# Rack controller for magnetically levitated turbomolecular pumps

## Who and why
Builders of vacuum systems want one box that lifts the pump's rotor, runs it up, brakes it and reports faults.

## Volume and cost
- 400 a year
- Works cost up to €1,500; all mechanical tooling up to €15,000

## Must fit
- IEC 60297 rack, 3U: front 482.6 × 132.5 mm, M6 slots on 465.1 × 57.15 mm, opening 450 mm, space 133.35 mm high with units directly above and below; also bench use
- At most 350 mm behind the rack rails, without mating plugs, and 40 mm in front
- Pump cables: VG 95234 bayonet, shell 22 with 19 pins (bearings) and shell 18 with 10 sockets (motor)
- Customer wiring: 25-way D-sub; 5.08 mm pluggable terminals, 8-way and 2 × 16-way; IEC C13 mains cord

## The pump
- Three-phase motor, about 50 V, up to 600 Hz, 130 W during run-up
- Five bearing axes, ten coils; five at once draw 0.8 A each at 24 V
- Braking power at least 50 W
- After mains failure, the rotor stays levitated to below 10,000 rpm
- A warning beside the pump plugs until standstill

## Use and service
- 230 V, at most 600 VA
- Dusty room air, 5 to 40 °C, continuous duty, IP20
- At most 11 kg; withstands a 200 N pull by each hand
- Plain-text messages, two lines of 14 characters
- Keys work at 2 to 5 N; front wiped with a damp cloth
- Dust upkeep from outside; nothing inside replaced on schedule for three years
- Interior opened with at most four screws

## Our shop
An instrument maker with machining, sheet-metal work, electronics assembly and test. Regular suppliers offer castings, mouldings, printing, extrusions, springs, films, coatings, rubber, forgings, windings and standard components.

## Design

## What the pump demands

Run-up is the worst electrical case. Five coils take 5 × 0.8 A × 24 V = 96 W and the motor 130 W. With conversion losses, logic and fan I allow 270 W, or 5.4 A from a 50 V DC link.

The worst mechanical cases are a 200 N pull on each handle and the unit hanging from its rack ears. At about 9.3 kg, with its centre of mass some 140 mm behind the panel, the ears carry 91 N × 0.14 m = 12.8 N·m. That puts 12,800 / (2 × 57.15) = 112 N on each rack screw, 13 mm outside the side's screws: 112 × 13 / (9 × 4² / 6) = 61 MPa in the panel, against a yield point of 240 MPa.

Neighbours above and below rule out air slots in the covers, so air enters and leaves at the rear.

## Choices that set the layout

| Question | Chosen | Alternative | Why it loses |
|---|---|---|---|
| Link supply | Toroidal transformer, rectifier, capacitors | Bought switched-mode supply | Braking lifts the link to 71 V, which drives a 50 V supply's output far above its setting; a rectifier simply blocks |
| Mains failure | Motor brakes and feeds the link | Battery | It ages and needs scheduled replacement inside |
| Arrangement | Signal and power bays side by side | Everything in one line | Boards of 110 and 120 mm plus a 136 mm transformer make 366 mm, over the 350 mm limit |
| Case | Two extruded sides with sheet between | Die-cast frame | Its tool would consume most of the tooling budget at 400 a year |
| Keys | Embossed film over snap domes | Separate push-buttons | Seven gaps for dirt and a damp cloth |

## Turning 230 V into a link that can brake

The secondary gives 40 V, so the link idles at 40 × 1.414 = 57 V. A rectifier that feeds capacitors draws its current in peaks: 5.4 A DC is about 11 A rms in the winding. A 500 VA winding carries 500 / 40 = 12.5 A. The mains side takes 500 / 230 = 2.2 A, under a 2.5 A slow fuse. A thermistor on the mains board limits inrush.

The motor is driven by six 100 V transistors. A seventh switches an 82 ohm resistor across the link above 71 V: 71² / 82 = 61 W. The resistor is rated 100 W and has its own 100 °C cut-out.

When mains fails, the processor brakes just enough to hold the link up. I estimate that this feeds the bearings down to about 7,200 rpm.

## One air path through both bays

A 60 mm fan at the rear draws air through a filter mat into the signal bay. A 60 × 42 mm window in the partition leads it into the heat sink's fins, which the partition and rear panel close to a duct. It leaves them at the front, passes the transformer and drive board, and goes out through 39 rear slots. One fan thus serves both bays, and the cooler signal electronics get the fresh air.

At an estimated 10 m³/h, 50 W of losses warm the air by 50 / (1.2 × 1005 × 10 / 3600) = 15 K.

The sink is 259 mm long, with six fins 27 mm deep: 6 × 2 × 0.027 × 0.259 = 0.084 m². At an assumed 20 W/m²K, 61 W of braking adds 61 / (20 × 0.084) = 36 K. It also warms the air by 18 K, so in a 40 °C room the sink nears 40 + 18 + 36 = 94 °C, before other losses and the hot spot at the resistor. It needs more fin area or air before release.

The partition ends 1 mm below the top cover and has a notch for cables. A foam strip closes both, otherwise air would bypass the fins.

## A case that opens with two screws

Each side extrusion carries grooves for both covers and open screw ports for front and rear panels, so it needs no brackets. The body is 448 mm wide. The top cover slides out rearwards after two M4 screws.

The chassis is one bent piece: floor, partition and rims. It stands on five 10 mm legs on the bottom cover and carries the 3.7 kg transformer on one M6 bolt over a rubber cushion.

Covers and rear panel are 1.5 mm aluminium, about 1.15 kg together. Steel would add about 2.2 kg and take the unit to some 11.5 kg, over the limit.

## The front: ears, handles and keys

The panel is 4 mm plate. An M4 countersink is 2.25 mm deep and leaves 1.75 mm; 3 mm plate would leave 0.75 mm.

A handle's bar is 7 × 13.5 mm. Treated as hinged at its screws, 114 mm apart, it sees 200 × 114 / 4 = 5,700 N·mm, and 5,700 / 110 = 52 MPa. The handles lean inward by 20° to uncover the axes of the rack screws behind them.

Each key sinks 0.35 mm onto a 3 N dome. A 16 × 2 character display sits behind a clear pane.

## Materials and processes at 400 a year

| Pieces | Material | Process | Demand on the shape |
|---|---|---|---|
| Front panel | Aluminium 6061-T6 | Milled, powder coated | Round inside corners |
| Handles | Aluminium 6063-T6 | Extruded, mitred, milled, tapped, powder coated | One section, radii for the cutter |
| Sides, heat sink | Aluminium 6063-T6 | Extruded, sawn, drilled, tapped; sides coated | Open ports, shallow gaps |
| Covers, rear panel, grille | Aluminium 5052-H32 | Laser cut, covers and rear panel bent, powder coated | Reliefs beside flanges, bare earth points |
| Chassis | Galvanised steel DX51D | Laser cut, bent, fasteners pressed in | One bend radius |
| Face film | Polycarbonate | Formed, trimmed | Shallow keys with sloped flanks |
| Pane, spacer and backing films | Polycarbonate, polyester film | Laser cut | Round corners |
| Mat, foam strip, thermal pad, cushion | Felt, foam, silicone, chloroprene rubber | Knife cut, as chloroprene gives off hydrogen chloride under a laser | Wide webs |
| Five circuit boards | FR4 | Etched, assembled, soldered | Clear screw lands |

Bought: transformer, fan, display, receptacles, headers, inlet with switch and fuse, rectifier, transistors, resistor, cut-out, lamp, domes, feet and fasteners.

## Building from the bottom cover up

1. Press fasteners into the sheets; fit feet and the two signal boards to the bottom cover.
2. Build the rear panel with sockets, inlet, fan and filter; screw it on.
3. Build the chassis. Sink and drive board are fixed first, then the transistors are dropped in, screwed down and soldered last, so their leads carry no strain.
4. Set the chassis in place; add both sides.
5. Fit the finished front, then the handles.
6. Complete the wiring through the open top, add the foam strip and slide in the top cover.

## Check against the brief

| Target | Verdict |
|---|---|
| Rack front, slots, opening | Met: 482.6 × 132.5 mm, 465.1 × 57.15 mm, body 448 mm |
| 3U space | Met with the feet off: nothing then reaches lower than the front panel, 66.25 mm below centre, against 66.7 mm. With feet on it is missed by 0.3 mm, as they reach 67 mm. One M3 screw from below holds each foot, so the feet come off for a full rack and go back on for the bench; glued ones wouldn't stick again. The screws are only 5 mm long: they end 2.5 mm below the control board, and still 1 mm below it if put back without feet |
| Bench use | Met: feet hold the front panel 0.75 mm clear |
| Depth 350 mm, front 40 mm | Met: 304.5 mm over the receptacles; handles 31 mm |
| Pump, customer and mains connectors | Met: shell 22 with 19 pins, shell 18 with 10 sockets, 25-way D-sub, 8-way and 2 × 16-way headers, C14 inlet |
| Motor and bearing supply | To be tested; sized for 270 W |
| Braking 50 W | To be tested with better cooling: sized for 61 W, but the sink must stay below the cut-out's 100 °C |
| Levitated below 10,000 rpm | To be tested; estimate 7,200 rpm |
| Warning until standstill | Missed after a mains failure: the red lamp beside the pump plugs loses its supply at about 7,200 rpm, with the rotor still turning. Before release, a capacitor on the control board must keep it lit for longer than the slowest run-down, which has to be measured; control to be tested, also with the mains plug pulled |
| 230 V, 600 VA | Sized for 500 VA; to be tested |
| 5 to 40 °C, continuous duty | To be tested |
| IP20 | Met: open air slots are at most 4 mm wide, against 12.5 mm |
| 11 kg | Met by estimate: 9.3 kg |
| 200 N per hand | Met by calculation: 52 MPa in the handle's bar, which yields at 170 MPa; 100 × 11.5 / (9 × 4² / 6) = 48 MPa in the front panel, which yields at 240 MPa |
| Text | Met: 16 × 2 characters |
| Keys 2 to 5 N | Domes 3 N; the film's share to be tested |
| Damp cloth | One film covers keys and display surround; its glue line to be tested |
| Dust upkeep outside | Met: mat under four outside screws |
| Three years without inside replacement | No battery; fan and capacitor life to be tested |
| Four screws to open | Met: two |
| Works cost €1,500, tooling €15,000 | Not costed. Extruded sides, cut sheet and bought units serve them; prices for parts, extrusion dies and the film's tool must be added up before release |

The model lacks the capacitor for the red lamp and the better cooling for braking.

Weak spots:
- The handle's bar passes only 1.5 mm from the rack screws' axes. A straight driver thicker than about 3 mm does not fit; a ball-end or angled key is needed. The buyer must still be asked whether that will do; if not, the handles need more lean.
- The film has only 1.8 mm of glued land to the right of the keypad pocket. If damp gets in there, key board and pocket must become narrower.
- The transformer is 3.7 kg of the total, the price of a link that tolerates braking.

design.py (build123d, millimetres) builds the pieces and their assembly, and ends with product, the parts list, where each made piece names the folder of its shop programs. Its other words: bodies: what moves as one, the first standing still; joins: how the copies of a body hold; joints: a tree, each at 0 in the pose drawn; holds_by: the pair that keeps a setting, or hand, or load; order: each copy with the way it comes from, and how far; show: about six seconds of the product at work; bends: pressed aside as the other moves; yearly: how many are made in a year; spec: the ratings, loads, sizes and flows of such a product; harnesses: wires and cables with their ends, holds and runs, cut to length. Part 1 of 2:

FILE: design.py
"""Rack controller for a magnetically levitated turbomolecular pump."""
from math import cos, radians, sin, tan

from build123d import *


# Case. Heights called h count from the middle of the front panel.
FOOT_D, FOOT_H, FOOT_BORE, FOOT_SEAT = 25, 12, 7, 1.5  # the screw's head sits in the bore, so far under the cover
SHEET, BEND_R = 1.5, 1.5
BEND = SHEET + BEND_R
INNER_H, BODY_W, SIDE_L = 53.5, 448, 280
MID = FOOT_H + SHEET + INNER_H
PANEL_W, PANEL_H, PANEL_T, PANEL_R = 482.6, 132.5, 4, 0.5  # IEC 60297, 3U
RACK_PITCH, RACK_SLOT = (465.1, 57.15), (10.3, 7)  # IEC 60297, for M6
REAR_Y = PANEL_T + SIDE_L
DEPTH = REAR_Y + SHEET
CLEAR = {3: 3.4, 4: 4.5, 6: 6.6}
CORE = {3: 2.5, 4: 3.3}
CLINCH_HOLE = {3: 4.2, 4: 5.4, 6: 8.7}
COUNTERSINK = 9  # countersink for ISO 10642 M4


def grid(dx, dy, at=(0, 0)):
    return [(at[0] + i * dx / 2, at[1] + j * dy / 2) for i in (-1, 1) for j in (-1, 1)]


# Sides and covers
PORT_X, PORT_H, PORT_TAP = 219.5, 49, 13
SIDE_IN, SIDE_WEB, LIP_X, GROOVE_X = 216, 220, 218.5, 221.5
GROOVE, LIP = 2.1, 1.2
FLUTES, FLUTE_PITCH, FLUTE_W, FLUTE_DEEP = 5, 18, 9, 2
COVER_PLAY = 0.4
COVER_W = 2 * (GROOVE_X - COVER_PLAY)
LID_FLANGE, LID_SCREWS = (150, 16), [(-20, 45), (-140, 45)]  # behind the rear panel
LID_X = -sum(u for u, _ in LID_SCREWS) / 2
PORTS = grid(2 * PORT_X, 2 * PORT_H)
FEET = grid(400, 224, (0, PANEL_T + SIDE_L / 2))

# Handles lean inward and taper by the same angle
HANDLE_X, HANDLE_W, HANDLE_H, HANDLE_OUT, HANDLE_LEAN = 233, 13.5, 131, 31, 20
HANDLE_BAR, HANDLE_LEG, HANDLE_R, HANDLE_EDGE = 7, 13, 3, 1
HANDLE_HOLES, HANDLE_TAP, HANDLE_DRILL = [(-2, -57), (-2, 57)], 9.5, 11
HANDLE_SCREWS = [(s * (HANDLE_X + x), h) for s in (-1, 1) for x, h in HANDLE_HOLES]

# Membrane keypad and display
FILM_AT, FILM, FILM_R, POCKET_PLAY = (-119, 0), (188, 126), 2.5, 0.2
FILM_T, EMBOSS, SPACER_T = 0.25, 0.5, 0.2
KEY_LEFT, KEY_TOP, KEY_ROW, ARROW_W, COMMAND_W = -124.5, -6, 13.8, 16, 20.4
KEY_WEB, KEY_R, KEY_SLOPE = 0.8, 1.5, 30
ARROWS = grid(ARROW_W, KEY_ROW, (KEY_LEFT + ARROW_W, KEY_TOP - KEY_ROW))
COMMANDS = [(KEY_LEFT + 2 * ARROW_W + (i + 0.5) * COMMAND_W, KEY_TOP - row * KEY_ROW) for i, row in enumerate((0.5, 1.5, 1.5))]
KEYS = ARROWS + COMMANDS
KEY_NAMES = ["down", "up", "left", "right", "enter", "start", "stop"]
DOME_D, DOME_T, DOME_TRAVEL, DOME_PRELOAD, DOME_PLAY, DOME_VENT = 10, 0.1, 0.4, 0.05, 0.2, 1
STROKE = DOME_TRAVEL - DOME_PRELOAD  # the flattened dome stops the key
PIP_D, PIP = 2, SPACER_T + EMBOSS - DOME_T - STROKE
KEYBOARD_AT, KEYBOARD, KEYBOARD_T, BACKING_T = (-78, KEY_TOP - KEY_ROW), (102, 36), 0.8, 0.2
KEYBOARD_POCKET = SPACER_T + KEYBOARD_T + BACKING_T
KEYBOARD_CORNER = grid(*KEYBOARD, KEYBOARD_AT)[1]
TAIL_AT, TAIL_WINDOW, WINDOW_R = (-52, -12), (26, 9.5), 3
LCD_AT, LCD_VIEW, VIEW_R = (-139.5, 28.5), (96, 24), 0.8  # the text is 94.8 wide
PANE, PANE_T = (124, 46), 1
LCD_BOARD, LCD_BEZEL, LCD_WINDOW, LCD_POST = (122, 44), (107, 35, 8.8), (101, 28), 12
LCD_HOLES = grid(115, 37, LCD_AT)

# Rear panel as seen from behind: u = -x
WALL_SCREWS = [(-17.5, -35.75), (-17.5, 35.75)]
TABS, TAB_W, TAB_L, TAB_HOLE, RELIEF = (98, -17, -132), 49, 24, 19, (2, 3.8)
BEARING_SOCKET = dict(at=(43.2, 23.5), flange=41, pitch=31.8, barrel=37.4, bore=31, back=32)  # VG 95234, shell 22
MOTOR_SOCKET = dict(at=(111.5, 26), flange=35, pitch=27, barrel=30.8, bore=24.6, back=25.5)  # VG 95234, shell 18
SOCKETS = BEARING_SOCKET, MOTOR_SOCKET
SOCKET_FLANGE, SOCKET_OUT, SOCKET_IN, CUP, PIN_D, PIN_L = 4, 23, 10, 4, 1.6, 14
SOCKET_HOLES = [p for s in SOCKETS for p in grid(s["pitch"], s["pitch"], s["at"])]
BEARING_PINS = [(5 * (i - (n - 1) / 2), 5 * sin(radians(60)) * (2 - row)) for row, n in enumerate((3, 4, 5, 4, 3)) for i in range(n)]
MOTOR_PINS = [(u, h) for h, row in ((6.4, (-2.6, 2.6)), (2.4, (-6.2, 0, 6.2)), (-2.4, (-6.2, 0, 6.2)), (-6.4, (-2.6, 2.6))) for u in row]
LAMP_AT, LAMP_HOLE, LAMP_L, EARTH_BOLT_AT = (78.5, 36.5), 5.4, 10, (30, -17.5)
FAN_AT, FAN, FAN_T, FAN_BORE, FAN_PITCH = (172.5, 17.5), 60, 25, 57, 50  # 60 mm fan
FAN_HOLES = grid(FAN_PITCH, FAN_PITCH, FAN_AT)
GRILLE, GRILLE_PITCH, GRILLE_SLOT, SLOT_PITCH, GRILLE_GAP = (81, 61), (67.5, 47), (3, 10), (4.75, 11.75), 2.5
MAT, MAT_T = (77, 60), 3  # hangs on the standoffs, squeezed by the grille
GRILLE_HOLES = grid(*GRILLE_PITCH, FAN_AT)
INLET_AT, INLET_CUT, INLET_PITCH, INLET_DEEP, INLET_FLANGE = (-188, 14), (28.5, 47.5), 40, 55, 3  # IEC 60320 C14 module
INLET_HOLES = [(INLET_AT[0] + s * INLET_PITCH / 2, INLET_AT[1]) for s in (-1, 1)]
INLET_TABS, INLET_MOUTH, ROCKER_H = [(-6, -12), (6, -12), (0, 14)], -13, 15  # live, neutral, earth
C14, C14_PIN, C14_PINS = (24.5, 16.5, 17), (2, 4, 12), [(-7, -2), (0, 2), (7, -2)]  # IEC 60320
CONNECTOR_L, CONTACT_GRIP = 48, 0.06
EARTH_STUDS = [(-152, 34), (-128, 34)]
VENT_AT, VENT, VENT_PITCH, VENT_COUNT = (-76, 6), (16, 4), (7, 20), (13, 3)  # air outlet

# Boards: corner, size and holes
BOARD_T, LOW_POST, HIGH_POST = 1.6, 6, 8
CONTROL = dict(at=(-214, 163.5), size=(191, 120), holes=[(5, 5), (100, 5), (186, 5), (22, 91), (88, 98), (150, 101), (186, 101)])
LEVITATION = dict(at=(-214, 48), size=(191, 110), holes=[(5, 5), (186, 5), (5, 105), (95.5, 105), (186, 105), (95.5, 5)])
DRIVE = dict(at=(26.5, 146), size=(140, 126), holes=[(14, 5), (135, 5), (14, 121), (135, 121), (62, 63)])
MAINS = dict(at=(171, 146), size=(42, 60), holes=grid(32, 50, (21, 30)))
BOARD_Z = FOOT_H + LOW_POST
BOARD_TOP = BOARD_Z + BOARD_T
PITCH, HEADER_H, HEADER_OUT, HEADER_ROWS, DECK = 5.08, 8.6, 4, (10, 20), 20.4
SENSOR_U, SERIAL_U, REMOTE_U = 46, 98, 171
DSUB_POSTS, DSUB_AXIS, DSUB_WINDOW, DSUB_ROW, DSUB_PITCH, DSUB_HALF = 47.04, 6.3, (41, 10.8), 10.94, 2.77, 1.42  # IEC 60807, 25-way
JACK_POSTS = [(SERIAL_U + s * DSUB_POSTS / 2, BOARD_TOP + DSUB_AXIS - MID) for s in (-1, 1)]
CODING = [(1, 1), (14, 1), (2, 0), (13, 0)]  # way and deck of each red key

# Nets of the plugs, pin by pin
KEY_NETS = " ".join(f"KEY_{name.upper()}" for name in KEY_NAMES) + " GND"
LCD_NETS = "GND +5V CONTRAST LCD_RS GND LCD_E - - - - LCD_D4 LCD_D5 LCD_D6 LCD_D7 BACKLIGHT GND"
DRIVE_NETS = ("+12V +12V +12V GND GND BRAKE PWM_U ON_U PWM_V ON_V PWM_W ON_W GND GND "
              "V_LINK T_SINK EMF_U I_U EMF_V I_V EMF_W I_LINK GND GND TRIP GND")
SUPPLY_NETS = "+24V +24V FUSED GND"
LINK_NETS = "TO_MAG FROM_MAG LIFTED GND"
PUMP_NETS = "PUMP_5V SPEED GND T_MOTOR LOOP GND"
MAGNET_NETS = " ".join([*(f"MAGNET{i}" for i in range(10)), "+24V +24V GND CARRIER", *(f"SENSOR{i}" for i in range(5))])

# Chassis, heat sink and transformer
WALL_X, WALL_TOP, FLANGE, FLANGE_H = -9, 119.5, 14.5, 82
FLOOR_Z, RIM_H, RIM_GAP, RIMS = 22, 18, 0.25, [(0, 214), (30, 214)]  # front and rear rim, from and to
FLOOR = FLOOR_Z + SHEET
LEGS, LEG_L = [*grid(174, 222, (93, 129)), (6, 129)], FLOOR - FOOT_H - SHEET  # they tie the bottom cover to the chassis
AIR_WINDOW, AIR_WINDOW_AT = (60, 42), (240, 52.5)  # the air enters the fins here and leaves them at the transformer
NOTCH, NOTCH_Y, TRIM_T = (84, 19.5), 205, 1.5
TRIM_Z = WALL_TOP - NOTCH[1] + TRIM_T
CHASSIS_STUD, WALL_STUDS, BOTTOM_STUD, FRONT_STUD = (208, 216), [(30, 106), (258, 88)], (-75, 25), (-36, 25)  # earth studs
SIGNAL_POSTS, POWER_POSTS, POST_L = [(115, 62), (180, 70)], [(174, 90), (236, 90)], 40
SEAL_T, SEAL_SQUEEZE = 6, 1
SEAL_GATES = [(POWER_POSTS[0][0], 8, 7), (NOTCH_Y, 36, 5), (POWER_POSTS[1][0], 9, 8)]  # for the cables: y, width, height
SINK_X, SINK_Y, SINK_L, SINK_BASE = 26, 24, 259, 6  # wall and rear panel close the fins to a duct
FINS, FIN_PITCH, FIN_L, FIN_ROOT, FIN_TIP = 6, 10, 27, 3, 2
SINK_H = (FINS - 1) * FIN_PITCH + FIN_ROOT
SINK_Z = FLOOR + SINK_H / 2
SINK_FEET, SINK_TAP, SINK_DRILL = (34, 140, 262), 8, 10
TRANSISTORS = [164 + 15 * i for i in range(7)]
PAD, PAD_T, TAB_T, LEAD_OFF, LEAD_PITCH, LEAD_HOLE = (106, 22), 0.3, 1.3, 3, 2.54, 1.1
LEAD_X = SINK_X + PAD_T + LEAD_OFF
BRIDGE_Y, BRIDGE_T, RESISTOR_Y, RESISTOR_PITCH, RESISTOR_FOOT = 126, 7.6, 62, (35, 37), 3.7
BRIDGE_TABS = grid(18, 18)
RESISTOR_HOLES = grid(*RESISTOR_PITCH, (RESISTOR_Y, 0))
THERMISTOR_AT, THERMISTOR_L, LUG_T, WAVE_T = (186, 20), 12, 1, 0.5
CUT_OUT_AT, CUT_OUT_H = (103, 18.5), 8
SINK_THREADS = [(y, 0, 3) for y in TRANSISTORS] + [(y, h, 4) for y, h in (*RESISTOR_HOLES, (BRIDGE_Y, 0), CUT_OUT_AT)] + [(*THERMISTOR_AT, 3)]
MAINS_V, SECONDARY_V, LINK_V, VA = 230, 40, 57, 500  # the link falls to 50 V during run-up
TOROID_AT, TOROID_D, TOROID_H, EYE_D, EYE_H, LEAD_ANGLES = (144, 76), 136, 60, 46, 56, (60, 150)
CUSHION_D, CUSHION_T, SQUEEZE, WASHER_T = 110, 2, 0.3, 1.5
TOROID_Z = FLOOR + CUSHION_T - SQUEEZE
HANK = [(215, 425), (255, 465), (215, 505), (140, 495), (105, 450), (150, 420)]
PLUG_AT = (85, 490, 18)  # mains plug behind the case

BASE = (Align.CENTER, Align.CENTER, Align.MIN)
HANG = (Align.CENTER, Align.CENTER, Align.MAX)
CUT = Mode.SUBTRACT


def board_holes(board):
    return [(board["at"][0] + x, board["at"][1] + y) for x, y in board["holes"]]


def holes(points, d):
    """Round holes in the open sketch."""
    with Locations(*points):
        Circle(d / 2, mode=CUT)


def window(points, size, r):
    """Round-cornered openings in the open sketch."""
    with Locations(*points):
        RectangleRounded(*size, r, mode=CUT)


def flange(at, out, up, width, height):
    """A flange on the open part; at is the middle of the bend's start, on its outside."""
    with BuildSketch(Plane(at, out, Vector(out).cross(Vector(up)))) as leg:
        with Locations((0, BEND)):
            Circle(BEND)
            Circle(BEND_R, mode=CUT)
            Rectangle(BEND, BEND, align=(Align.MIN, Align.MAX), mode=Mode.INTERSECT)
        with Locations((BEND_R, BEND)):
            Rectangle(SHEET, height - BEND, align=Align.MIN)
    extrude(leg.sketch, width / 2, both=True)


def reliefs(points, width):
    """Room for flanges along an edge of the open sketch."""
    with Locations(*points):
        Rectangle(width + RELIEF[0], 2 * BEND, mode=CUT)
        with GridLocations(width + RELIEF[0], 0, 2, 1):
            RectangleRounded(RELIEF[0], 2 * RELIEF[1], 0.7, mode=CUT)


def ring(outside, bore, height):
    with BuildPart() as p:
        Cylinder(outside / 2, height, align=BASE)
        Hole(bore / 2)
    return p.part


# ---- Case

def make_front_panel():
    with BuildPart() as p:
        with BuildSketch():
            RectangleRounded(PANEL_W, PANEL_H, PANEL_R)
            with Locations(*grid(*RACK_PITCH)):
                SlotOverall(*RACK_SLOT, mode=CUT)
            window([LCD_AT], LCD_WINDOW, WINDOW_R)
            window([TAIL_AT], TAIL_WINDOW, WINDOW_R)
            holes(LCD_HOLES, CLINCH_HOLE[3])
            holes([FRONT_STUD], 4)
        extrude(amount=-PANEL_T)
        for at, size, depth in ((LCD_AT, PANE, PANE_T), (KEYBOARD_AT, KEYBOARD, KEYBOARD_POCKET)):
            with BuildSketch(), Locations(at):
                RectangleRounded(*(s + 2 * POCKET_PLAY for s in size), FILM_R + POCKET_PLAY)
            extrude(amount=-depth, mode=CUT)
        with Locations(*PORTS, *WALL_SCREWS, *[Location((x, h, -PANEL_T), (180, 0, 0)) for x, h in HANDLE_SCREWS]):
            CounterSinkHole(CLEAR[4] / 2, COUNTERSINK / 2, counter_sink_angle=90)
    return p.part


def handle_section():
    lean, half = HANDLE_OUT * tan(radians(HANDLE_LEAN)), HANDLE_W / 2
    with BuildSketch() as s:
        Polygon((-half, 0), (half, 0), (half - lean, HANDLE_OUT), (-half - lean, HANDLE_OUT), align=None)
        fillet(s.vertices(), HANDLE_EDGE)
    return s.sketch


def make_handle():
    def taper(half, out):
        tip = half - out * tan(radians(HANDLE_LEAN))
        return (-half, 0), (half, 0), (tip, out), (-tip, out)

    with BuildPart() as p:
        extrude(Plane.XZ * handle_section(), HANDLE_H / 2, both=True)
        with BuildSketch(Plane.YZ) as side:
            Polygon(*taper(HANDLE_H / 2, HANDLE_OUT), align=None)
            Polygon(*taper(HANDLE_H / 2 - HANDLE_LEG, HANDLE_OUT - HANDLE_BAR), align=None, mode=CUT)
            fillet(side.vertices().group_by(Axis.Y)[1], HANDLE_R)
        extrude(amount=HANDLE_OUT, both=True, mode=Mode.INTERSECT)
        with Locations(*HANDLE_HOLES):
            Cylinder(2, HANDLE_TAP, align=BASE, mode=CUT)
            Cylinder(CORE[4] / 2, HANDLE_DRILL, align=BASE, mode=CUT)
    return p.part


def side_section():
    out, lip, slot = BODY_W / 2, INNER_H + GROOVE, MID - FLOOR_Z
    with BuildSketch() as s:
        Polygon((SIDE_WEB, 0), (out, 0), (out, lip + LIP), (LIP_X, lip + LIP), (LIP_X, lip), (GROOVE_X, lip),
                (GROOVE_X, INNER_H), (SIDE_IN, INNER_H), (SIDE_IN, slot), (SIDE_WEB, slot), align=None)
        with Locations((SIDE_IN, slot - GROOVE)):  # rib over the chassis
            Rectangle(SIDE_WEB - SIDE_IN, 1.6, align=(Align.MIN, Align.MAX))
        with Locations((PORT_X, PORT_H)):  # open screw port
            Circle(CORE[4] / 2, mode=CUT)
            Rectangle(PORT_X - SIDE_IN, CORE[4] / 2, align=(Align.MAX, Align.CENTER), mode=CUT)
        mirror(about=Plane.XZ)
        with Locations((out, 0)), GridLocations(0, FLUTE_PITCH, 1, FLUTES):
            RectangleRounded(2 * FLUTE_DEEP, FLUTE_W, 0.5, mode=CUT)
        fillet(s.vertices().group_by(Axis.X)[-1], 0.5)
    return Pos(-PORT_X, 0) * s.sketch


def make_side():
    with BuildPart() as p:
        extrude(side_section(), SIDE_L / 2, both=True)
        with Locations(*[(0, h, z) for h, z in grid(2 * PORT_H, SIDE_L)]):
            Cylinder(2, 2 * PORT_TAP, mode=CUT)
    return p.part


def make_top_cover():
    """Slides out to the rear once its two screws are out."""
    with BuildPart() as p:
        with BuildSketch():
            with Locations((0, DEPTH)):
                RectangleRounded(COVER_W, SIDE_L + SHEET - COVER_PLAY, 1, align=(Align.CENTER, Align.MAX))
            reliefs([(LID_X, DEPTH + SHEET)], LID_FLANGE[0])
        extrude(amount=SHEET)
        flange((LID_X, DEPTH - BEND_R, SHEET), (0, 1, 0), (0, 0, -1), *LID_FLANGE)
        with Locations(*[Location((-u, DEPTH, h - INNER_H), (90, 0, 0)) for u, h in LID_SCREWS]):
            Hole(CLEAR[4] / 2, BEND)
    return p.part


def make_bottom_cover():
    front = PANEL_T + 2 * COVER_PLAY + BEND
    with BuildPart() as p:
        with BuildSketch():
            with Locations((0, DEPTH)):
                RectangleRounded(COVER_W, DEPTH - front - SHEET, 1, align=(Align.CENTER, Align.MAX))
                Rectangle(2 * (SIDE_IN - SHEET), DEPTH - front, align=(Align.CENTER, Align.MAX))
            holes(board_holes(CONTROL) + board_holes(LEVITATION) + FEET, CLINCH_HOLE[3])
            holes([(-u, DEPTH - TAB_HOLE) for u in TABS] + LEGS, CLEAR[3])
            holes([BOTTOM_STUD], 4)
        extrude(amount=SHEET)
        flange((0, front, 0), (0, -1, 0), (0, 0, 1), 2 * (SIDE_IN - SHEET), FLOOR_Z - FOOT_H)
    return p.part


def make_rear_panel():
    board = BOARD_TOP - MID
    with BuildPart() as p:
        with BuildSketch():
            RectangleRounded(BODY_W, 2 * INNER_H, 1)
            reliefs([(u, -INNER_H) for u in TABS], TAB_W)
            window([(-LID_X, INNER_H)], (LID_FLANGE[0] + 2 * RELIEF[0], 2 * BEND_R), 0.7)  # for the top cover's bend
            holes(LID_SCREWS, CLINCH_HOLE[4])
            holes(PORTS + [(-x, h) for x, h in WALL_SCREWS] + [EARTH_BOLT_AT], CLEAR[4])
            holes(SOCKET_HOLES + GRILLE_HOLES + INLET_HOLES, CLINCH_HOLE[3])
            for s in SOCKETS:
                holes([s["at"]], s["back"] + 0.5)
            holes([FAN_AT], FAN_BORE)
            with Locations(FAN_AT), GridLocations(FAN_BORE / 3, 0, 2, 1):  # webs keep the mat out of the fan
                Rectangle(2, FAN_BORE)
            holes(FAN_HOLES, 3)
            holes(EARTH_STUDS, 4)
            holes([LAMP_AT], LAMP_HOLE)
            holes(JACK_POSTS, 3.6)
            window([(SERIAL_U, board + DSUB_AXIS)], DSUB_WINDOW, 0.5)
            window([(SENSOR_U, board + HEADER_H / 2)], (8 * PITCH + 3, HEADER_H + 1.4), 0.5)
            window([(REMOTE_U, board + (DECK + HEADER_H) / 2)], (16 * PITCH + 3, DECK + HEADER_H + 1.4), 0.5)
            window([INLET_AT], INLET_CUT, 1)
            with Locations(VENT_AT), GridLocations(*VENT_PITCH, *VENT_COUNT):
                SlotOverall(*VENT, rotation=90, mode=CUT)
        extrude(amount=-SHEET)
        for u in TABS:
            flange((u, BEND - INNER_H, 0), (0, -1, 0), (0, 0, -1), TAB_W, TAB_L)
            with Locations(Location((u, -INNER_H, -TAB_HOLE), (90, 0, 0))):
                Hole(CLINCH_HOLE[3] / 2, BEND)
    return p.part


def make_chassis():
    """Floor of the power bay, with the wall that parts it from the signal bay."""
    y, rim_y = PANEL_T + SIDE_L / 2, SIDE_L / 2 - RIM_GAP - BEND
    rims = [(s, (a + b) / 2, b - a) for s, (a, b) in zip((-1, 1), RIMS)]
    length = SIDE_L - 2 * BEND - 2 * SHEET
    with BuildPart() as p:
        with BuildSketch(Plane.XY.offset(FLOOR_Z)):
            with Locations((WALL_X + BEND, y)):
                Rectangle(SIDE_WEB - 0.5 - WALL_X - BEND, length, align=(Align.MIN, Align.CENTER))
            for s, x, width in rims:
                with Locations((x, y + s * rim_y / 2)):
                    Rectangle(width, rim_y)
            holes(board_holes(DRIVE) + board_holes(MAINS) + LEGS, CLINCH_HOLE[3])
            holes([(SINK_X - SINK_BASE / 2, v) for v in SINK_FEET], CLEAR[3])
            holes([TOROID_AT], CLINCH_HOLE[6])
            holes([CHASSIS_STUD], 4)
        extrude(amount=SHEET)
        flange((WALL_X + BEND, y, FLOOR_Z), (-1, 0, 0), (0, 0, 1), length, WALL_TOP - FLOOR_Z)
        with Locations((WALL_X + SHEET / 2, y, MID)):
            Box(SHEET, SIDE_L - 2 * BEND, FLANGE_H)
        for s, x, width in rims:
            flange((x, y + s * rim_y, FLOOR_Z), (0, s, 0), (0, 0, 1), width, RIM_H)
            flange((WALL_X + SHEET, y + s * (SIDE_L / 2 - BEND), MID), (0, s, 0), (-1, 0, 0), FLANGE_H, FLANGE + SHEET)
        with BuildSketch(Plane.YZ.offset(WALL_X)):
            with Locations(AIR_WINDOW_AT):
                RectangleRounded(*AIR_WINDOW, 5)
            with Locations((NOTCH_Y, WALL_TOP)):
                RectangleRounded(NOTCH[0], 2 * NOTCH[1], 1)
            with Locations(*WALL_STUDS, *SIGNAL_POSTS, *POWER_POSTS):
                Circle(2)
        extrude(amount=SHEET, mode=CUT)
        with Locations(*[Location((x, y, MID + h), (90, 0, 0)) for x, h in WALL_SCREWS]):
            Hole(CLINCH_HOLE[4] / 2)
    return p.part


def make_air_seal():
    """Closes the wall to the top cover, and keeps that from rattling."""
    with BuildPart() as p:
        with BuildSketch():
            with Locations((PANEL_T + COVER_PLAY, 0)):
                RectangleRounded(SIDE_L - 2 * COVER_PLAY, MID + INNER_H + SEAL_SQUEEZE - TRIM_Z, 0.5, align=Align.MIN)
            for y, width, height in SEAL_GATES:
                window([(y, 0)], (width, 2 * height), 1)
        extrude(amount=SEAL_T)
    return p.part


def make_grille():
    slots = [((i - 5.5) * SLOT_PITCH[0], j * SLOT_PITCH[1]) for j in range(-2, 3) for i in range(12)
             if not (j == 0 and 4 <= i <= 7 or abs(j) == 2 and not 2 <= i <= 9)]
    with BuildPart() as p:
        with BuildSketch() as s:
            Rectangle(*GRILLE)
            chamfer(s.vertices(), 3)
            window(slots, GRILLE_SLOT, 0.3)
            holes(grid(*GRILLE_PITCH), CLEAR[3])
        extrude(amount=SHEET)
    return p.part


def make_filter_mat():
    with BuildPart() as p:
        with BuildSketch():
            RectangleRounded(*MAT, 2)
            holes(grid(*GRILLE_PITCH), CLINCH_HOLE[3])
        extrude(amount=MAT_T)
    return p.part


# ---- Keypad

def embossed(inset):
    """A plate of the film's size under z = 0, with the seven keys raised on it."""
    gap = KEY_WEB + 2 * inset
    with BuildPart() as p:
        with BuildSketch(), Locations(FILM_AT):
            RectangleRounded(*FILM, FILM_R)
        extrude(amount=-FILM_T)
        with BuildSketch():
            for keys, width in ((ARROWS, ARROW_W), (COMMANDS, COMMAND_W)):
                with Locations(*keys):
                    RectangleRounded(width - gap, KEY_ROW - gap, KEY_R - inset)
        extrude(amount=EMBOSS, taper=KEY_SLOPE)
    return p.part


def under_film():
    return Pos(0, 0, -FILM_T) * embossed(FILM_T * tan(radians(KEY_SLOPE / 2)))


def make_face_film():
    with BuildPart() as p:
        add(embossed(0))
        add(under_film(), mode=CUT)
        with BuildSketch(), Locations(LCD_AT):
            RectangleRounded(*LCD_VIEW, VIEW_R)
        extrude(amount=-FILM_T, mode=CUT)
    return p.part


def make_display_pane():
    with BuildPart() as p:
        with BuildSketch():
            RectangleRounded(*PANE, FILM_R)
        extrude(amount=PANE_T)
    return p.part


def make_spacer_film():
    with BuildPart() as p:
        with BuildSketch():
            with Locations(KEYBOARD_AT):
                RectangleRounded(*KEYBOARD, FILM_R)
            holes(KEYS, DOME_D + 2 * DOME_PLAY)
            for x, h in COMMANDS[::2]:  # the domes of a row share their air
                with Locations((x, h)):
                    Rectangle(x - ARROWS[0][0], DOME_VENT, align=(Align.MAX, Align.CENTER), mode=CUT)
        extrude(amount=SPACER_T)
    return p.part


def make_backing_film():  # adhesive on both faces
    with BuildPart() as p:
        with BuildSketch():
            with Locations(KEYBOARD_AT):
                RectangleRounded(*KEYBOARD, FILM_R)
            window([TAIL_AT], TAIL_WINDOW, WINDOW_R)
        extrude(amount=BACKING_T)
    return p.part


def make_snap_dome():
    with BuildPart() as p:
        with BuildSketch(Plane.XZ):
            under = [(0, DOME_TRAVEL), (1.5, DOME_TRAVEL), (DOME_D / 2 - 0.5, 0), (DOME_D / 2, 0)]
            Polygon(*under, *[(r, z + DOME_T) for r, z in under[::-1]], align=None)
        revolve()
    return p.part


# ---- Boards and power parts

def bare_board(size, points=(), thickness=BOARD_T):
    with BuildPart() as p:
        with BuildSketch():
            RectangleRounded(*size, FILM_R, align=Align.MIN)
            if points:
                holes(points, 3.2)
        extrude(amount=thickness)
    return p.part


def make_control_board():
    pegs = [(-u - CONTROL["at"][0], REAR_Y - DSUB_ROW + DSUB_HALF - CONTROL["at"][1]) for u, _ in JACK_POSTS]
    return bare_board(CONTROL["size"], CONTROL["holes"] + pegs)


def make_levitation_board():
    return bare_board(LEVITATION["size"], LEVITATION["holes"])


def make_drive_board():
    x0, y0 = DRIVE["at"]
    with BuildPart() as p:
        add(bare_board(DRIVE["size"], DRIVE["holes"]))
        with Locations(*[(LEAD_X - x0, y - y0) for y in TRANSISTORS]), GridLocations(0, LEAD_PITCH, 1, 3):
            Hole(LEAD_HOLE / 2)
    return p.part


def make_mains_board():
    return bare_board(MAINS["size"], MAINS["holes"])


def make_key_board():
    return bare_board(KEYBOARD, thickness=KEYBOARD_T)


def sink_section():
    with BuildSketch() as s:
        Rectangle(SINK_BASE, SINK_H, align=(Align.MAX, Align.CENTER))
        with Locations((-SINK_BASE, 0)), GridLocations(0, FIN_PITCH, 1, FINS):
            Polygon((0, -FIN_ROOT / 2), (0, FIN_ROOT / 2), (-FIN_L, FIN_TIP / 2), (-FIN_L, -FIN_TIP / 2), align=None)
        fillet([v for v in s.vertices() if abs(v.Y) < SINK_H / 2 - 0.1], 0.8)
    return s.sketch


def make_heat_sink():
    with BuildPart() as p:
        extrude(Plane.XZ * sink_section(), SINK_L, dir=(0, 1, 0))
        for y, h, d in SINK_THREADS:
            with Locations(Location((0, y - SINK_Y, h), (0, 90, 0))):
                Hole(d / 2, SINK_BASE + 1)
        with Locations(*[(-SINK_BASE / 2, y - SINK_Y, -SINK_H / 2) for y in SINK_FEET]):
            Cylinder(1.5, SINK_TAP, align=BASE, mode=CUT)
            Cylinder(CORE[3] / 2, SINK_DRILL, align=BASE, mode=CUT)
    return p.part


def make_thermal_pad():
    with BuildPart() as p:
        with BuildSketch():
            with Locations((0, -4)):
                RectangleRounded(*PAD, 1)
            holes([(y - TRANSISTORS[3], 0) for y in TRANSISTORS], 3.2)
        extrude(amount=PAD_T)
    return p.part


def make_cushion():
    return ring(CUSHION_D, 12, CUSHION_T)


# ---- Bought units

def make_transformer():
    with BuildPart() as p:
        Cylinder(TOROID_D / 2, TOROID_H, align=BASE)
        Hole(EYE_D / 2)
        fillet(p.edges().filter_by(GeomType.CIRCLE), 8)
        Cylinder(TOROID_D / 4, EYE_H, align=BASE)  # resin in the eye
        Hole(CLEAR[6] / 2)
    return p.part


def make_display():
    with BuildPart() as p:
        with BuildSketch():
            Rectangle(*LCD_BOARD)
            holes([(x - LCD_AT[0], h - LCD_AT[1]) for x, h in LCD_HOLES], 3.2)
        extrude(amount=-BOARD_T)
        Box(*LCD_BEZEL, align=BASE)
        with Locations((0, -10, -BOARD_T)):  # 16-way box header
            Box(28, 9, 9, align=HANG)
    return p.part


def socket_shell(s):  # without its polarising key
    with BuildPart() as p:
        with BuildSketch():
            RectangleRounded(s["flange"], s["flange"], 4)
            holes(grid(s["pitch"], s["pitch"]), 3.2)
        extrude(amount=SOCKET_FLANGE)
        Cylinder(s["barrel"] / 2, SOCKET_OUT, align=BASE)
        Cylinder(s["back"] / 2, SOCKET_IN, align=HANG)
        Hole(s["back"] / 2 - 2)
        Cylinder(s["back"] / 2 - 1, 2, mode=CUT)  # seat of the insert's collar
        with Locations((0, 0, SOCKET_FLANGE)):
            Cylinder(s["bore"] / 2, SOCKET_OUT, align=BASE, mode=CUT)
        with BuildSketch(Plane.XZ), Locations((s["barrel"] / 2, 12)):  # three bayonet ramps
            Rectangle(3, 3.5)
        ramp = sweep(path=Edge.make_helix(45, 14, s["barrel"] / 2, (0, 0, 12)), is_frenet=True, mode=Mode.PRIVATE)
        with PolarLocations(0, 3, 10):
            add(ramp, mode=CUT)
    return p.part


def make_contact_pin():
    with BuildPart() as p:
        Cylinder(PIN_D / 2, PIN_L, align=BASE)
        Cylinder(PIN_D / 2 + 0.5, 2, align=BASE)  # collar
    return p.part


def socket_insert(s, pins, male):
    with BuildPart() as p:
        with Locations((0, 0, -SOCKET_IN)):
            Cylinder(s["back"] / 2 - 2, SOCKET_IN + SOCKET_FLANGE, align=BASE)
            with Locations(*pins):
                Cylinder(1, CUP, align=HANG)
        Cylinder(s["back"] / 2 - 1, 2)  # collar
        if male:
            with Locations(*[(u, h, 0) for u, h in pins]):
                add(make_contact_pin(), mode=CUT)
        else:
            Cylinder(9.5, SOCKET_OUT - 1, align=BASE)
            with Locations(*[(u, h, SOCKET_OUT - 1) for u, h in pins]):
                CounterSinkHole(0.9, 1.6, 12)
    return p.part


def way(i, ways):
    return (i - (ways - 1) / 2) * PITCH


def header(ways, decks):
    """Right-angle pluggable header, pitch 5.08: mouth at z = 0, board at y = 0."""
    mouths = [(0, HEADER_H / 2 + k * DECK) for k in range(decks)]
    with BuildPart() as p:
        Box(ways * PITCH + 2, HEADER_H + (decks - 1) * DECK, HEADER_ROWS[decks - 1] + 2, align=(Align.CENTER, Align.MIN, Align.MAX))
        with BuildSketch():
            with Locations(*mouths):
                Rectangle(ways * PITCH + 0.4, 5.6)
                with Locations((0, -1.4)), GridLocations(PITCH, 0, ways, 1):
                    Circle(2.2)
            if decks > 1:
                with Locations((0, HEADER_H + 1.4)), GridLocations(4 * PITCH, 0, ways // 4, 1):
                    Rectangle(4 * PITCH - 1, 2.8)
        extrude(amount=-8, mode=CUT)
        with Locations(*[(u, h, -8) for u, h in mouths]), GridLocations(PITCH, 0, ways, 1):
            Box(1, 1, 7, align=BASE)
    return p.part


def make_coding_key():
    with BuildPart() as p:
        Box(2.2, 3, 3.5, align=HANG)
        with Locations((0, 0, -0.7)):
            Box(2.2, 1.5, 3, align=HANG, mode=CUT)
    return p.part


def dsub_outline(inset):
    """The D of the serial socket, in the open sketch."""
    d = Trapezoid(39.4 - 2 * inset, 7.9 - 2 * inset, 80, rotation=180)
    fillet(d.vertices(), 2.5 - inset)


def make_serial_shell():
    with BuildPart() as p:
        with BuildSketch():
            RectangleRounded(53, 12.5, 1)
            holes([(s * DSUB_POSTS / 2, 0) for s in (-1, 1)], 3.2)
        extrude(amount=-0.4)
        with BuildSketch():
            dsub_outline(0)
        extrude(amount=6)
        with BuildSketch():
            dsub_outline(0.5)
        extrude(amount=6, both=True, mode=CUT)
    return p.part


def make_serial_socket():
    with BuildPart() as p:
        with Locations((0, 0, -0.4)):
            Box(53, 2 * DSUB_AXIS, 12.4, align=HANG)
        with BuildSketch():
            dsub_outline(0.5)
        extrude(amount=6.2, both=True)
        for h, n in ((DSUB_HALF, 13), (-DSUB_HALF, 12)):
            with Locations((0, h, 6.2)), GridLocations(DSUB_PITCH, 0, n, 1):
                Hole(0.6, 5)
        with GridLocations(DSUB_POSTS, 0, 2, 1):
            Hole(1.5, 8)
    return p.part


def make_jack_post():
    with BuildPart() as p:
        with BuildSketch():
            RegularPolygon(2.5, 6, major_radius=False)
            Circle(1.4, mode=CUT)
        extrude(amount=4.8)
        Cylinder(2.4, 0.8, align=BASE)
        Cylinder(1.5, 6, align=HANG)
    return p.part


def make_lamp_holder():
    with BuildPart() as p:
        Cylinder(3.3, 1.5, align=BASE)
        Cylinder(2.5, LAMP_L, align=HANG)
        Hole(1.5, 2)
    return p.part


def make_lamp():
    with BuildPart() as p:
        Cylinder(1.5, 5.5, align=BASE)
        fillet(p.edges().sort_by(Axis.Z)[-1], 1.4)
    return p.part


def make_fan():
    with BuildPart() as p:
        with BuildSketch():
            RectangleRounded(FAN, FAN, 4)
            Circle(FAN_BORE / 2, mode=CUT)
            holes(grid(FAN_PITCH, FAN_PITCH), 3.5)
        extrude(amount=FAN_T)
        with Locations((0, 0, FAN_T)):
            Cylinder(13, 3, align=HANG)
            Cylinder(4, 18, align=HANG)
            with PolarLocations(0, 2, 0, 180):
                Box(FAN, 3, 3, align=HANG)
    return p.part


def make_fan_rotor():
    with BuildPart() as p:
        Cylinder(13, 18, align=BASE)
        with Locations((0, 0, 18)):
            Hole(4.05, 14.6)
        with Locations((0, 0, 9)), PolarLocations(19, 7):
            Box(15.5, 1, 18, rotation=(45, 0, 0))
    return p.part


def make_mains_inlet():
    with BuildPart() as p:
        with BuildSketch():
            RectangleRounded(INLET_PITCH + 8, INLET_CUT[1] + 5, 4)
            holes([(s * INLET_PITCH / 2, 0) for s in (-1, 1)], CLEAR[3])
        extrude(amount=INLET_FLANGE)
        with BuildSketch():
            RectangleRounded(INLET_CUT[0] - 0.5, INLET_CUT[1] - 0.5, 1)
        extrude(amount=-INLET_DEEP)
        with Locations(*[(u, h, -INLET_DEEP) for u, h in INLET_TABS]):
            Box(6.3, 0.8, 8, align=HANG)
        with Locations((0, 0, INLET_FLANGE)):
            with Locations((0, INLET_MOUTH)):  # C14 mouth without its keying corners
                Box(*C14, align=HANG, mode=CUT)
                with Locations(*[(u, h, -C14[2]) for u, h in C14_PINS]):
                    Box(*C14_PIN, align=BASE)
            with Locations((0, 2)):  # fuse drawer
                Box(24, 8, 1, align=BASE)
            with Locations((0, ROCKER_H)):  # well of the rocker
                Box(20, 11, 7, align=HANG, mode=CUT)
                with Locations((0, 0, -1.5)):
                    Cylinder(1, 11, rotation=(90, 0, 0))
    return p.part


def make_rocker():
    with BuildPart() as p:
        with BuildSketch(Plane.XZ):
            Polygon((-9, -2.5), (9, -2.5), (9, 5), (0, 3.5), (-9, 5), align=None)
            Circle(1.05, mode=CUT)
        extrude(amount=5.4, both=True)
    return p.part


def make_transistor():
    """TO-220: the hole at the origin, the tab on z = 0, the leads down to the board."""
    with BuildPart() as p:
        with Locations((0, -5)):
            Box(10, 15.6, TAB_T, align=BASE)
        with Locations((0, -8.3)):
            Box(10, 9, 4.5, align=BASE)
        with Locations((0, -12, LEAD_OFF)), GridLocations(LEAD_PITCH, 0, 3, 1):
            Box(0.9, SINK_Z - 11 - FLOOR_Z - HIGH_POST, 0.55, align=(Align.CENTER, Align.MAX, Align.CENTER))
        Hole(1.9)
    return p.part


def make_insulating_bush():
    with BuildPart() as p:
        Cylinder(3, 1, align=BASE)
        Cylinder(1.85, TAB_T - 0.1, align=HANG)
        Hole(1.55)
    return p.part


def make_rectifier():
    with BuildPart() as p:
        Box(28.5, 28.5, BRIDGE_T, align=BASE)
        with Locations(*[(y, h, BRIDGE_T) for y, h in BRIDGE_TABS]):
            Box(6.3, 0.8, 10, align=BASE)
        Hole(2.5)
    return p.part


def make_brake_resistor():
    with BuildPart() as p:
        with BuildSketch():
            Rectangle(65, 47)
            holes(grid(*RESISTOR_PITCH), 4.4)
        extrude(amount=RESISTOR_FOOT)
        Box(65, 27, 24, align=BASE)
        with Locations((0, 0, 24)), GridLocations(0, 5, 1, 5):
            Box(65, 2, 4, mode=CUT)
        with Locations((0, 0, 12)):
            Cylinder(1.5, 85, rotation=(0, 90, 0))
    return p.part


def make_thermistor():
    with BuildPart() as p:
        Cylinder(3.6, LUG_T, align=BASE)
        with Locations((-THERMISTOR_L, 0)):
            Box(THERMISTOR_L, 4, LUG_T, align=(Align.MIN, Align.CENTER, Align.MIN))
            Box(7, 4, 4, align=(Align.MIN, Align.CENTER, Align.MIN))
        Hole(1.85)
    return p.part


def make_edge_trim():
    with BuildPart() as p:
        Box(SHEET + 2, NOTCH[0] - 2, 6, align=HANG)
        fillet(p.edges().filter_by(Axis.Y).group_by(Axis.Z)[-1], 1)
        with Locations((0, 0, -TRIM_T)):
            Box(SHEET, NOTCH[0], 6, align=HANG, mode=CUT)
    return p.part


def make_cord_connector():
    """IEC 60320 C13 without its keying corners"""
    with BuildPart() as p:
        Box(*C14, align=HANG)
        with Locations(*[(u, h, -C14[2]) for u, h in C14_PINS]):
            Box(C14_PIN[0] - CONTACT_GRIP, *C14_PIN[1:], align=BASE, mode=CUT)
        with BuildSketch():
            RectangleRounded(27, 19, 4)
        extrude(amount=30, taper=3)
        Cone(8, 5, CONNECTOR_L, align=BASE)
    return p.part


def make_tie_post():
    with BuildPart() as p:
        Cylinder(5, 14, align=BASE)
        Box(6, 6, POST_L, align=BASE)
        Cylinder(2, 11, align=BASE, mode=CUT)
        with Locations((0, 0, POST_L - 2.5)):
            Box(6, 3.5, 2, mode=CUT)
    return p.part


def make_mains_plug():
    """CEE 7/7, along z from where the cord leaves."""
    with BuildPart() as p:
        with BuildSketch(Plane.XZ):
            Polygon((0, 0), (5, 0), (7, 20), (PLUG_AT[2], 35), (PLUG_AT[2], 55), (0, 55), align=None)
        revolve()
        with Locations((0, 0, 55)), GridLocations(19, 0, 2, 1):
            Cylinder(2.4, 19, align=BASE)
    return p.part


def make_foot():
    with BuildPart() as p:
        Cylinder(FOOT_D / 2, FOOT_H, align=HANG)
        fillet(p.edges().sort_by(Axis.Z)[0], 2)
        Hole(CLEAR[3] / 2)
        with Locations((0, 0, -FOOT_SEAT)):
            Cylinder(FOOT_BORE / 2, FOOT_H, align=HANG, mode=CUT)
    return p.part


def pan_screw(d, length, button=None):
    head, high = {3: (5.6, button or 2.4), 4: (8, 3.1)}[d]
    with BuildPart() as p:
        Cylinder(head / 2, high, align=BASE)
        fillet(p.edges().sort_by(Axis.Z)[-1], high / 2)
        Cylinder(d / 2, length, align=HANG)
        with Locations((0, 0, high)), PolarLocations(0, 2, 0, 180):
            Box(d, d / 4, high, mode=CUT)
    return p.part


def countersunk_screw(length):
    with BuildPart() as p:
        Cone(2, 4.48, 2.48, align=HANG)
        Cylinder(2, length, align=HANG)
        with BuildSketch():
            RegularPolygon(1.25, 6, major_radius=False)
        extrude(amount=-1.8, mode=CUT)
    return p.part


def cap_screw(length):
    with BuildPart() as p:
        Cylinder(2.75, 3, align=BASE)
        Cylinder(1.5, length, align=HANG)
        with BuildSketch(Plane.XY.offset(3)):
            RegularPolygon(1.25, 6, major_radius=False)
        extrude(amount=-1.6, mode=CUT)
    return p.part


def hexagon(flats, high, d, length=0):
    """A nut, or with a length a bolt."""
    with BuildPart() as p:
        with BuildSketch():
            RegularPolygon(flats / 2, 6, major_radius=False)
        extrude(amount=high)
        Cylinder(d / 2, length, align=HANG) if length else Hole(d / 2)
    return p.part


def make_lock_nut():
    with BuildPart() as p:
        add([hexagon(5.5, 2.4, 3), ring(5, 3, 4)])
    return p.part


def clinch_nut(d, outside, high):
    with BuildPart() as p:
        Cylinder(outside / 2, high, align=BASE)
        Cylinder(CLINCH_HOLE[d] / 2, 0.9, align=HANG)
        Hole(d / 2)
    return p.part


FRONT = Plane((0, 0, MID), (1, 0, 0), (0, -1, 0))
REAR = Plane((0, DEPTH, MID), (-1, 0, 0), (0, 1, 0))
SINK = Plane((SINK_X, 0, SINK_Z), (0, 1, 0), (1, 0, 0))
WALL = Plane.YZ.offset(WALL_X)
LEVEL = Plane.XY


def on(plane, points, out, piece, turn=(0, 0, 0)):
    """Copies of a piece at points of a plane, so far out from it."""
    return [plane.location * Location((u, v, out), turn) * piece for u, v in points]


if __name__ == "__main__":
    O, FLIP = [(0, 0)], (180, 0, 0)
    m3x5, m3x6, m3x8, m4x10 = pan_screw(3, 5, 1.65), pan_screw(3, 6), pan_screw(3, 8), pan_screw(4, 10)
    nut4, washer4, clinch3, countersunk = hexagon(7, 3.2, 4), ring(8, 4.3, 0.8), clinch_nut(3, 6.3, 1.5), countersunk_screw(12)
    low_posts, deck = board_holes(CONTROL) + board_holes(LEVITATION), BOARD_TOP - MID
    tab_holes = [(-u, DEPTH - TAB_HOLE) for u in TABS]
    small_seats = ([(y, 0) for y in TRANSISTORS], PAD_T + TAB_T + 1), ([THERMISTOR_AT], LUG_T)
    high_posts, wave4 = board_holes(DRIVE) + board_holes(MAINS), ring(9, 4.3, WAVE_T)
    stud4, clinch4 = Cylinder(2, 10, align=BASE), clinch_nut(4, 7.9, 2)
    earth_seats = [*on(REAR, EARTH_STUDS, -SHEET, Pos(), FLIP), *on(LEVEL, [CHASSIS_STUD], FLOOR, Pos()), *on(WALL, WALL_STUDS, 0, Pos(), FLIP),
                   *on(LEVEL, [BOTTOM_STUD], FOOT_H + SHEET, Pos()), *on(FRONT, [FRONT_STUD], -PANEL_T, Pos(), FLIP)]
    assembly = Compound(children=[
        *on(FRONT, O, 0, make_front_panel()),  # Front panel
        *on(FRONT, [(HANDLE_X, 0)], 0, make_handle()),  # Handle
        *on(FRONT, [(-HANDLE_X, 0)], 0, make_handle(), (0, 0, 180)),  # Handle
        *on(FRONT, HANDLE_SCREWS, -PANEL_T, countersunk, FLIP),  # Handle screw
        *on(FRONT, PORTS + WALL_SCREWS, 0, countersunk),  # Front screw
        *on(FRONT, O, FILM_T, make_face_film()),  # Face film
        *on(FRONT, [LCD_AT], -PANE_T, make_display_pane()),  # Display pane
        *on(FRONT, O, -SPACER_T, make_spacer_film()),  # Spacer film
        *on(FRONT, KEYS, -SPACER_T, make_snap_dome()),  # Snap dome
        *on(FRONT, KEYS, EMBOSS, Cylinder(PIP_D / 2, PIP, align=HANG)),  # Dome actuator
        *on(FRONT, [KEYBOARD_CORNER], -SPACER_T, make_key_board(), FLIP),  # Key board
        *on(FRONT, O, -KEYBOARD_POCKET, make_backing_film()),  # Backing film
        *on(FRONT, LCD_HOLES, -PANE_T, ring(4.2, 3, LCD_POST), FLIP),  # Display standoff
        *on(FRONT, [LCD_AT], -PANE_T - LCD_POST, make_display()),  # Display
        *on(FRONT, LCD_HOLES, -PANE_T - LCD_POST - BOARD_T, m3x6, FLIP),  # Display screw
        *on(FRONT, [(PORT_X, 0)], -PANEL_T - SIDE_L / 2, make_side()),  # Side
        *on(FRONT, [(-PORT_X, 0)], -PANEL_T - SIDE_L / 2, make_side(), (0, 0, 180)),  # Side
        *on(LEVEL, O, MID + INNER_H, make_top_cover()),  # Top cover
        *on(REAR, LID_SCREWS, -SHEET, clinch4, FLIP),  # Lid nut
        *on(REAR, LID_SCREWS, SHEET, washer4),  # Lid washer
        *on(REAR, LID_SCREWS, SHEET + 0.8, m4x10),  # Lid screw
        *on(LEVEL, O, FOOT_H, make_bottom_cover()),  # Bottom cover
        *on(LEVEL, FEET, FOOT_H, make_foot()),  # Foot
        *on(LEVEL, FEET, FOOT_H - FOOT_SEAT, m3x5, FLIP),  # Foot screw
        *on(LEVEL, FEET, FOOT_H + SHEET, clinch3),  # Foot nut
        *on(LEVEL, tab_holes + LEGS, FOOT_H, m3x5, FLIP),  # Cover screw
        *on(LEVEL, low_posts, FOOT_H, ring(4.2, 3, LOW_POST)),  # Board standoff
        *on(LEVEL, [CONTROL["at"]], BOARD_Z, make_control_board()),  # Control board
        *on(LEVEL, [LEVITATION["at"]], BOARD_Z, make_levitation_board()),  # Levitation board
        *on(LEVEL, low_posts, BOARD_TOP, m3x6),  # Board screw
        *on(REAR, [(SENSOR_U, deck)], HEADER_OUT, header(8, 1)),  # Sensor header
        *on(REAR, [(REMOTE_U, deck)], HEADER_OUT, header(16, 2)),  # Remote header
        *on(REAR, [(REMOTE_U + way(i, 16), deck + k * DECK + HEADER_H - 0.75) for i, k in CODING], HEADER_OUT + 0.7, make_coding_key()),  # Coding key
        *on(REAR, [(REMOTE_U, deck + h) for h in (13.8, 18.2)], HEADER_OUT, Box(16 * PITCH, 3.8, 0.2, align=BASE)),  # Marker strip
        *on(REAR, [(SERIAL_U, deck + DSUB_AXIS)], -SHEET, make_serial_socket()),  # Serial socket
        *on(REAR, [(SERIAL_U, deck + DSUB_AXIS)], -SHEET, make_serial_shell()),  # Serial shell
        *on(REAR, JACK_POSTS, 0, make_jack_post()),  # Jack post
        *on(REAR, O, 0, make_rear_panel()),  # Rear panel
        *on(REAR, PORTS + [(-x, h) for x, h in WALL_SCREWS], 0, m4x10),  # Rear screw
        *on(REAR, SOCKET_HOLES + INLET_HOLES, -SHEET, clinch3, FLIP),  # Panel nut
        *on(LEVEL, tab_holes, FOOT_H + 2 * SHEET, clinch3),  # Tab nut
        *on(REAR, [BEARING_SOCKET["at"]], 0, socket_shell(BEARING_SOCKET)),  # Levitation socket
        *on(REAR, [BEARING_SOCKET["at"]], 0, socket_insert(BEARING_SOCKET, BEARING_PINS, True)),  # Levitation insert
        *on(REAR, [(BEARING_SOCKET["at"][0] + u, BEARING_SOCKET["at"][1] + h) for u, h in BEARING_PINS], 0, make_contact_pin()),  # Contact pin
        *on(REAR, [MOTOR_SOCKET["at"]], 0, socket_shell(MOTOR_SOCKET)),  # Drive socket
        *on(REAR, [MOTOR_SOCKET["at"]], 0, socket_insert(MOTOR_SOCKET, MOTOR_PINS, False)),  # Drive insert
        *on(REAR, SOCKET_HOLES, SOCKET_FLANGE, m3x8),  # Socket screw
        *on(REAR, [INLET_AT], 0, make_mains_inlet()),  # Mains inlet
        *on(REAR, [(INLET_AT[0], INLET_AT[1] + ROCKER_H)], INLET_FLANGE - 1.5, make_rocker(), (0, -10, 0)),  # Rocker
        *on(REAR, INLET_HOLES, INLET_FLANGE, m3x8),  # Socket screw
        *on(REAR, [LAMP_AT], 0, make_lamp_holder()),  # Lamp holder
        *on(REAR, [LAMP_AT], -2, make_lamp()),  # Lamp
        *on(REAR, [LAMP_AT], -SHEET, hexagon(8, 2.7, 5), FLIP),  # Lamp nut
        *on(REAR, FAN_HOLES, 0, Cylinder(1.5, 35, align=BASE), FLIP),  # Fan stud
        *on(REAR, [FAN_AT], -SHEET, make_fan(), FLIP),  # Fan
        *on(REAR, [FAN_AT], -SHEET - 3.5, make_fan_rotor(), FLIP),  # Fan rotor
        *on(REAR, FAN_HOLES, -SHEET - FAN_T, make_lock_nut(), FLIP),  # Fan nut
        *on(REAR, GRILLE_HOLES, -SHEET, ring(4.2, 3, SHEET + GRILLE_GAP)),  # Grille standoff
        *on(REAR, [FAN_AT], (GRILLE_GAP - MAT_T) / 2, make_filter_mat()),  # Filter mat
        *on(REAR, [FAN_AT], GRILLE_GAP, make_grille()),  # Grille
        *on(REAR, GRILLE_HOLES, GRILLE_GAP + SHEET, ring(7, 3.2, 0.5)),  # Grille washer
        *on(REAR, GRILLE_HOLES, GRILLE_GAP + SHEET + 0.5, m3x6),  # Grille screw
        *on(REAR, [EARTH_BOLT_AT], -SHEET - 0.8, hexagon(7, 2.8, 4, 16), FLIP),  # Earth bolt
        *[seat * Pos(0, 0, -t) * stud4 for seat, t in zip(earth_seats, [SHEET] * 6 + [PANEL_T])],  # Earth stud
        *[seat * washer4 for seat in earth_seats],  # Earth washer
        *[seat * Pos(0, 0, 0.8) * nut4 for seat in earth_seats],  # Earth nut
        *[c for out in (-SHEET - 0.8, 0, 4, 4.8) for c in on(REAR, [EARTH_BOLT_AT], out, washer4)],  # Earth washer
        *[c for out in (0.8, 5.6) for c in on(REAR, [EARTH_BOLT_AT], out, nut4)],  # Earth nut
        *on(LEVEL, O, 0, make_chassis()),  # Chassis
        *on(FRONT, WALL_SCREWS, -PANEL_T - SHEET, clinch4, FLIP),  # Chassis nut
        *on(FRONT, WALL_SCREWS, SHEET - REAR_Y, clinch4),  # Chassis nut

        *on(LEVEL, LEGS, FLOOR, ring(4.2, 3, LEG_L), FLIP),  # Chassis leg
        *on(LEVEL, [(WALL_X + SHEET / 2, NOTCH_Y)], TRIM_Z, make_edge_trim()),  # Edge trim
        *on(WALL, [(0, TRIM_Z)], SHEET, make_air_seal()),  # Air seal
        *on(LEVEL, high_posts, FLOOR_Z, ring(4.2, 3, HIGH_POST)),  # Drive standoff
        *on(LEVEL, [DRIVE["at"]], FLOOR_Z + HIGH_POST, make_drive_board()),  # Drive board
        *on(LEVEL, [MAINS["at"]], FLOOR_Z + HIGH_POST, make_mains_board()),  # Mains board
        *on(LEVEL, high_posts, FLOOR_Z + HIGH_POST + BOARD_T, m3x6),  # Drive board screw
        *on(SINK, [(SINK_Y, 0)], 0, make_heat_sink(), (-90, 0, -90)),  # Heat sink
        *on(LEVEL, [(SINK_X - SINK_BASE / 2, y) for y in SINK_FEET], FLOOR_Z, m3x8, FLIP),  # Sink screw
        *on(SINK, [(TRANSISTORS[3], 0)], 0, make_thermal_pad()),  # Thermal pad
        *on(SINK, [(y, 0) for y in TRANSISTORS], PAD_T, make_transistor()),  # Transistor
        *on(SINK, [(y, 0) for y in TRANSISTORS], PAD_T + TAB_T, make_insulating_bush()),  # Insulating bush
        *on(SINK, [THERMISTOR_AT], 0, make_thermistor()),  # Thermistor
        *[c for at, out in small_seats for c in on(SINK, at, out, ring(7, 3.2, WAVE_T))],  # Device washer
        *[c for at, out in small_seats for c in on(SINK, at, out + WAVE_T, cap_screw(8))],  # Device screw
        *on(SINK, [(RESISTOR_Y, 0)], 0, make_brake_resistor()),  # Brake resistor
        *on(SINK, [CUT_OUT_AT], 0, hexagon(10, CUT_OUT_H, 4, 6), (0, 0, 30)),  # Brake cut-out
        *on(SINK, [(BRIDGE_Y, 0)], 0, make_rectifier()),  # Rectifier
        *on(SINK, RESISTOR_HOLES, RESISTOR_FOOT, wave4),  # Sink washer
        *on(SINK, [(BRIDGE_Y, 0)], BRIDGE_T, wave4),  # Sink washer
        *on(SINK, RESISTOR_HOLES, RESISTOR_FOOT + WAVE_T, m4x10),  # Resistor screw
        *on(SINK, [(BRIDGE_Y, 0)], BRIDGE_T + WAVE_T, pan_screw(4, 14)),  # Rectifier screw
        *on(LEVEL, [TOROID_AT], TOROID_Z, make_transformer()),  # Transformer
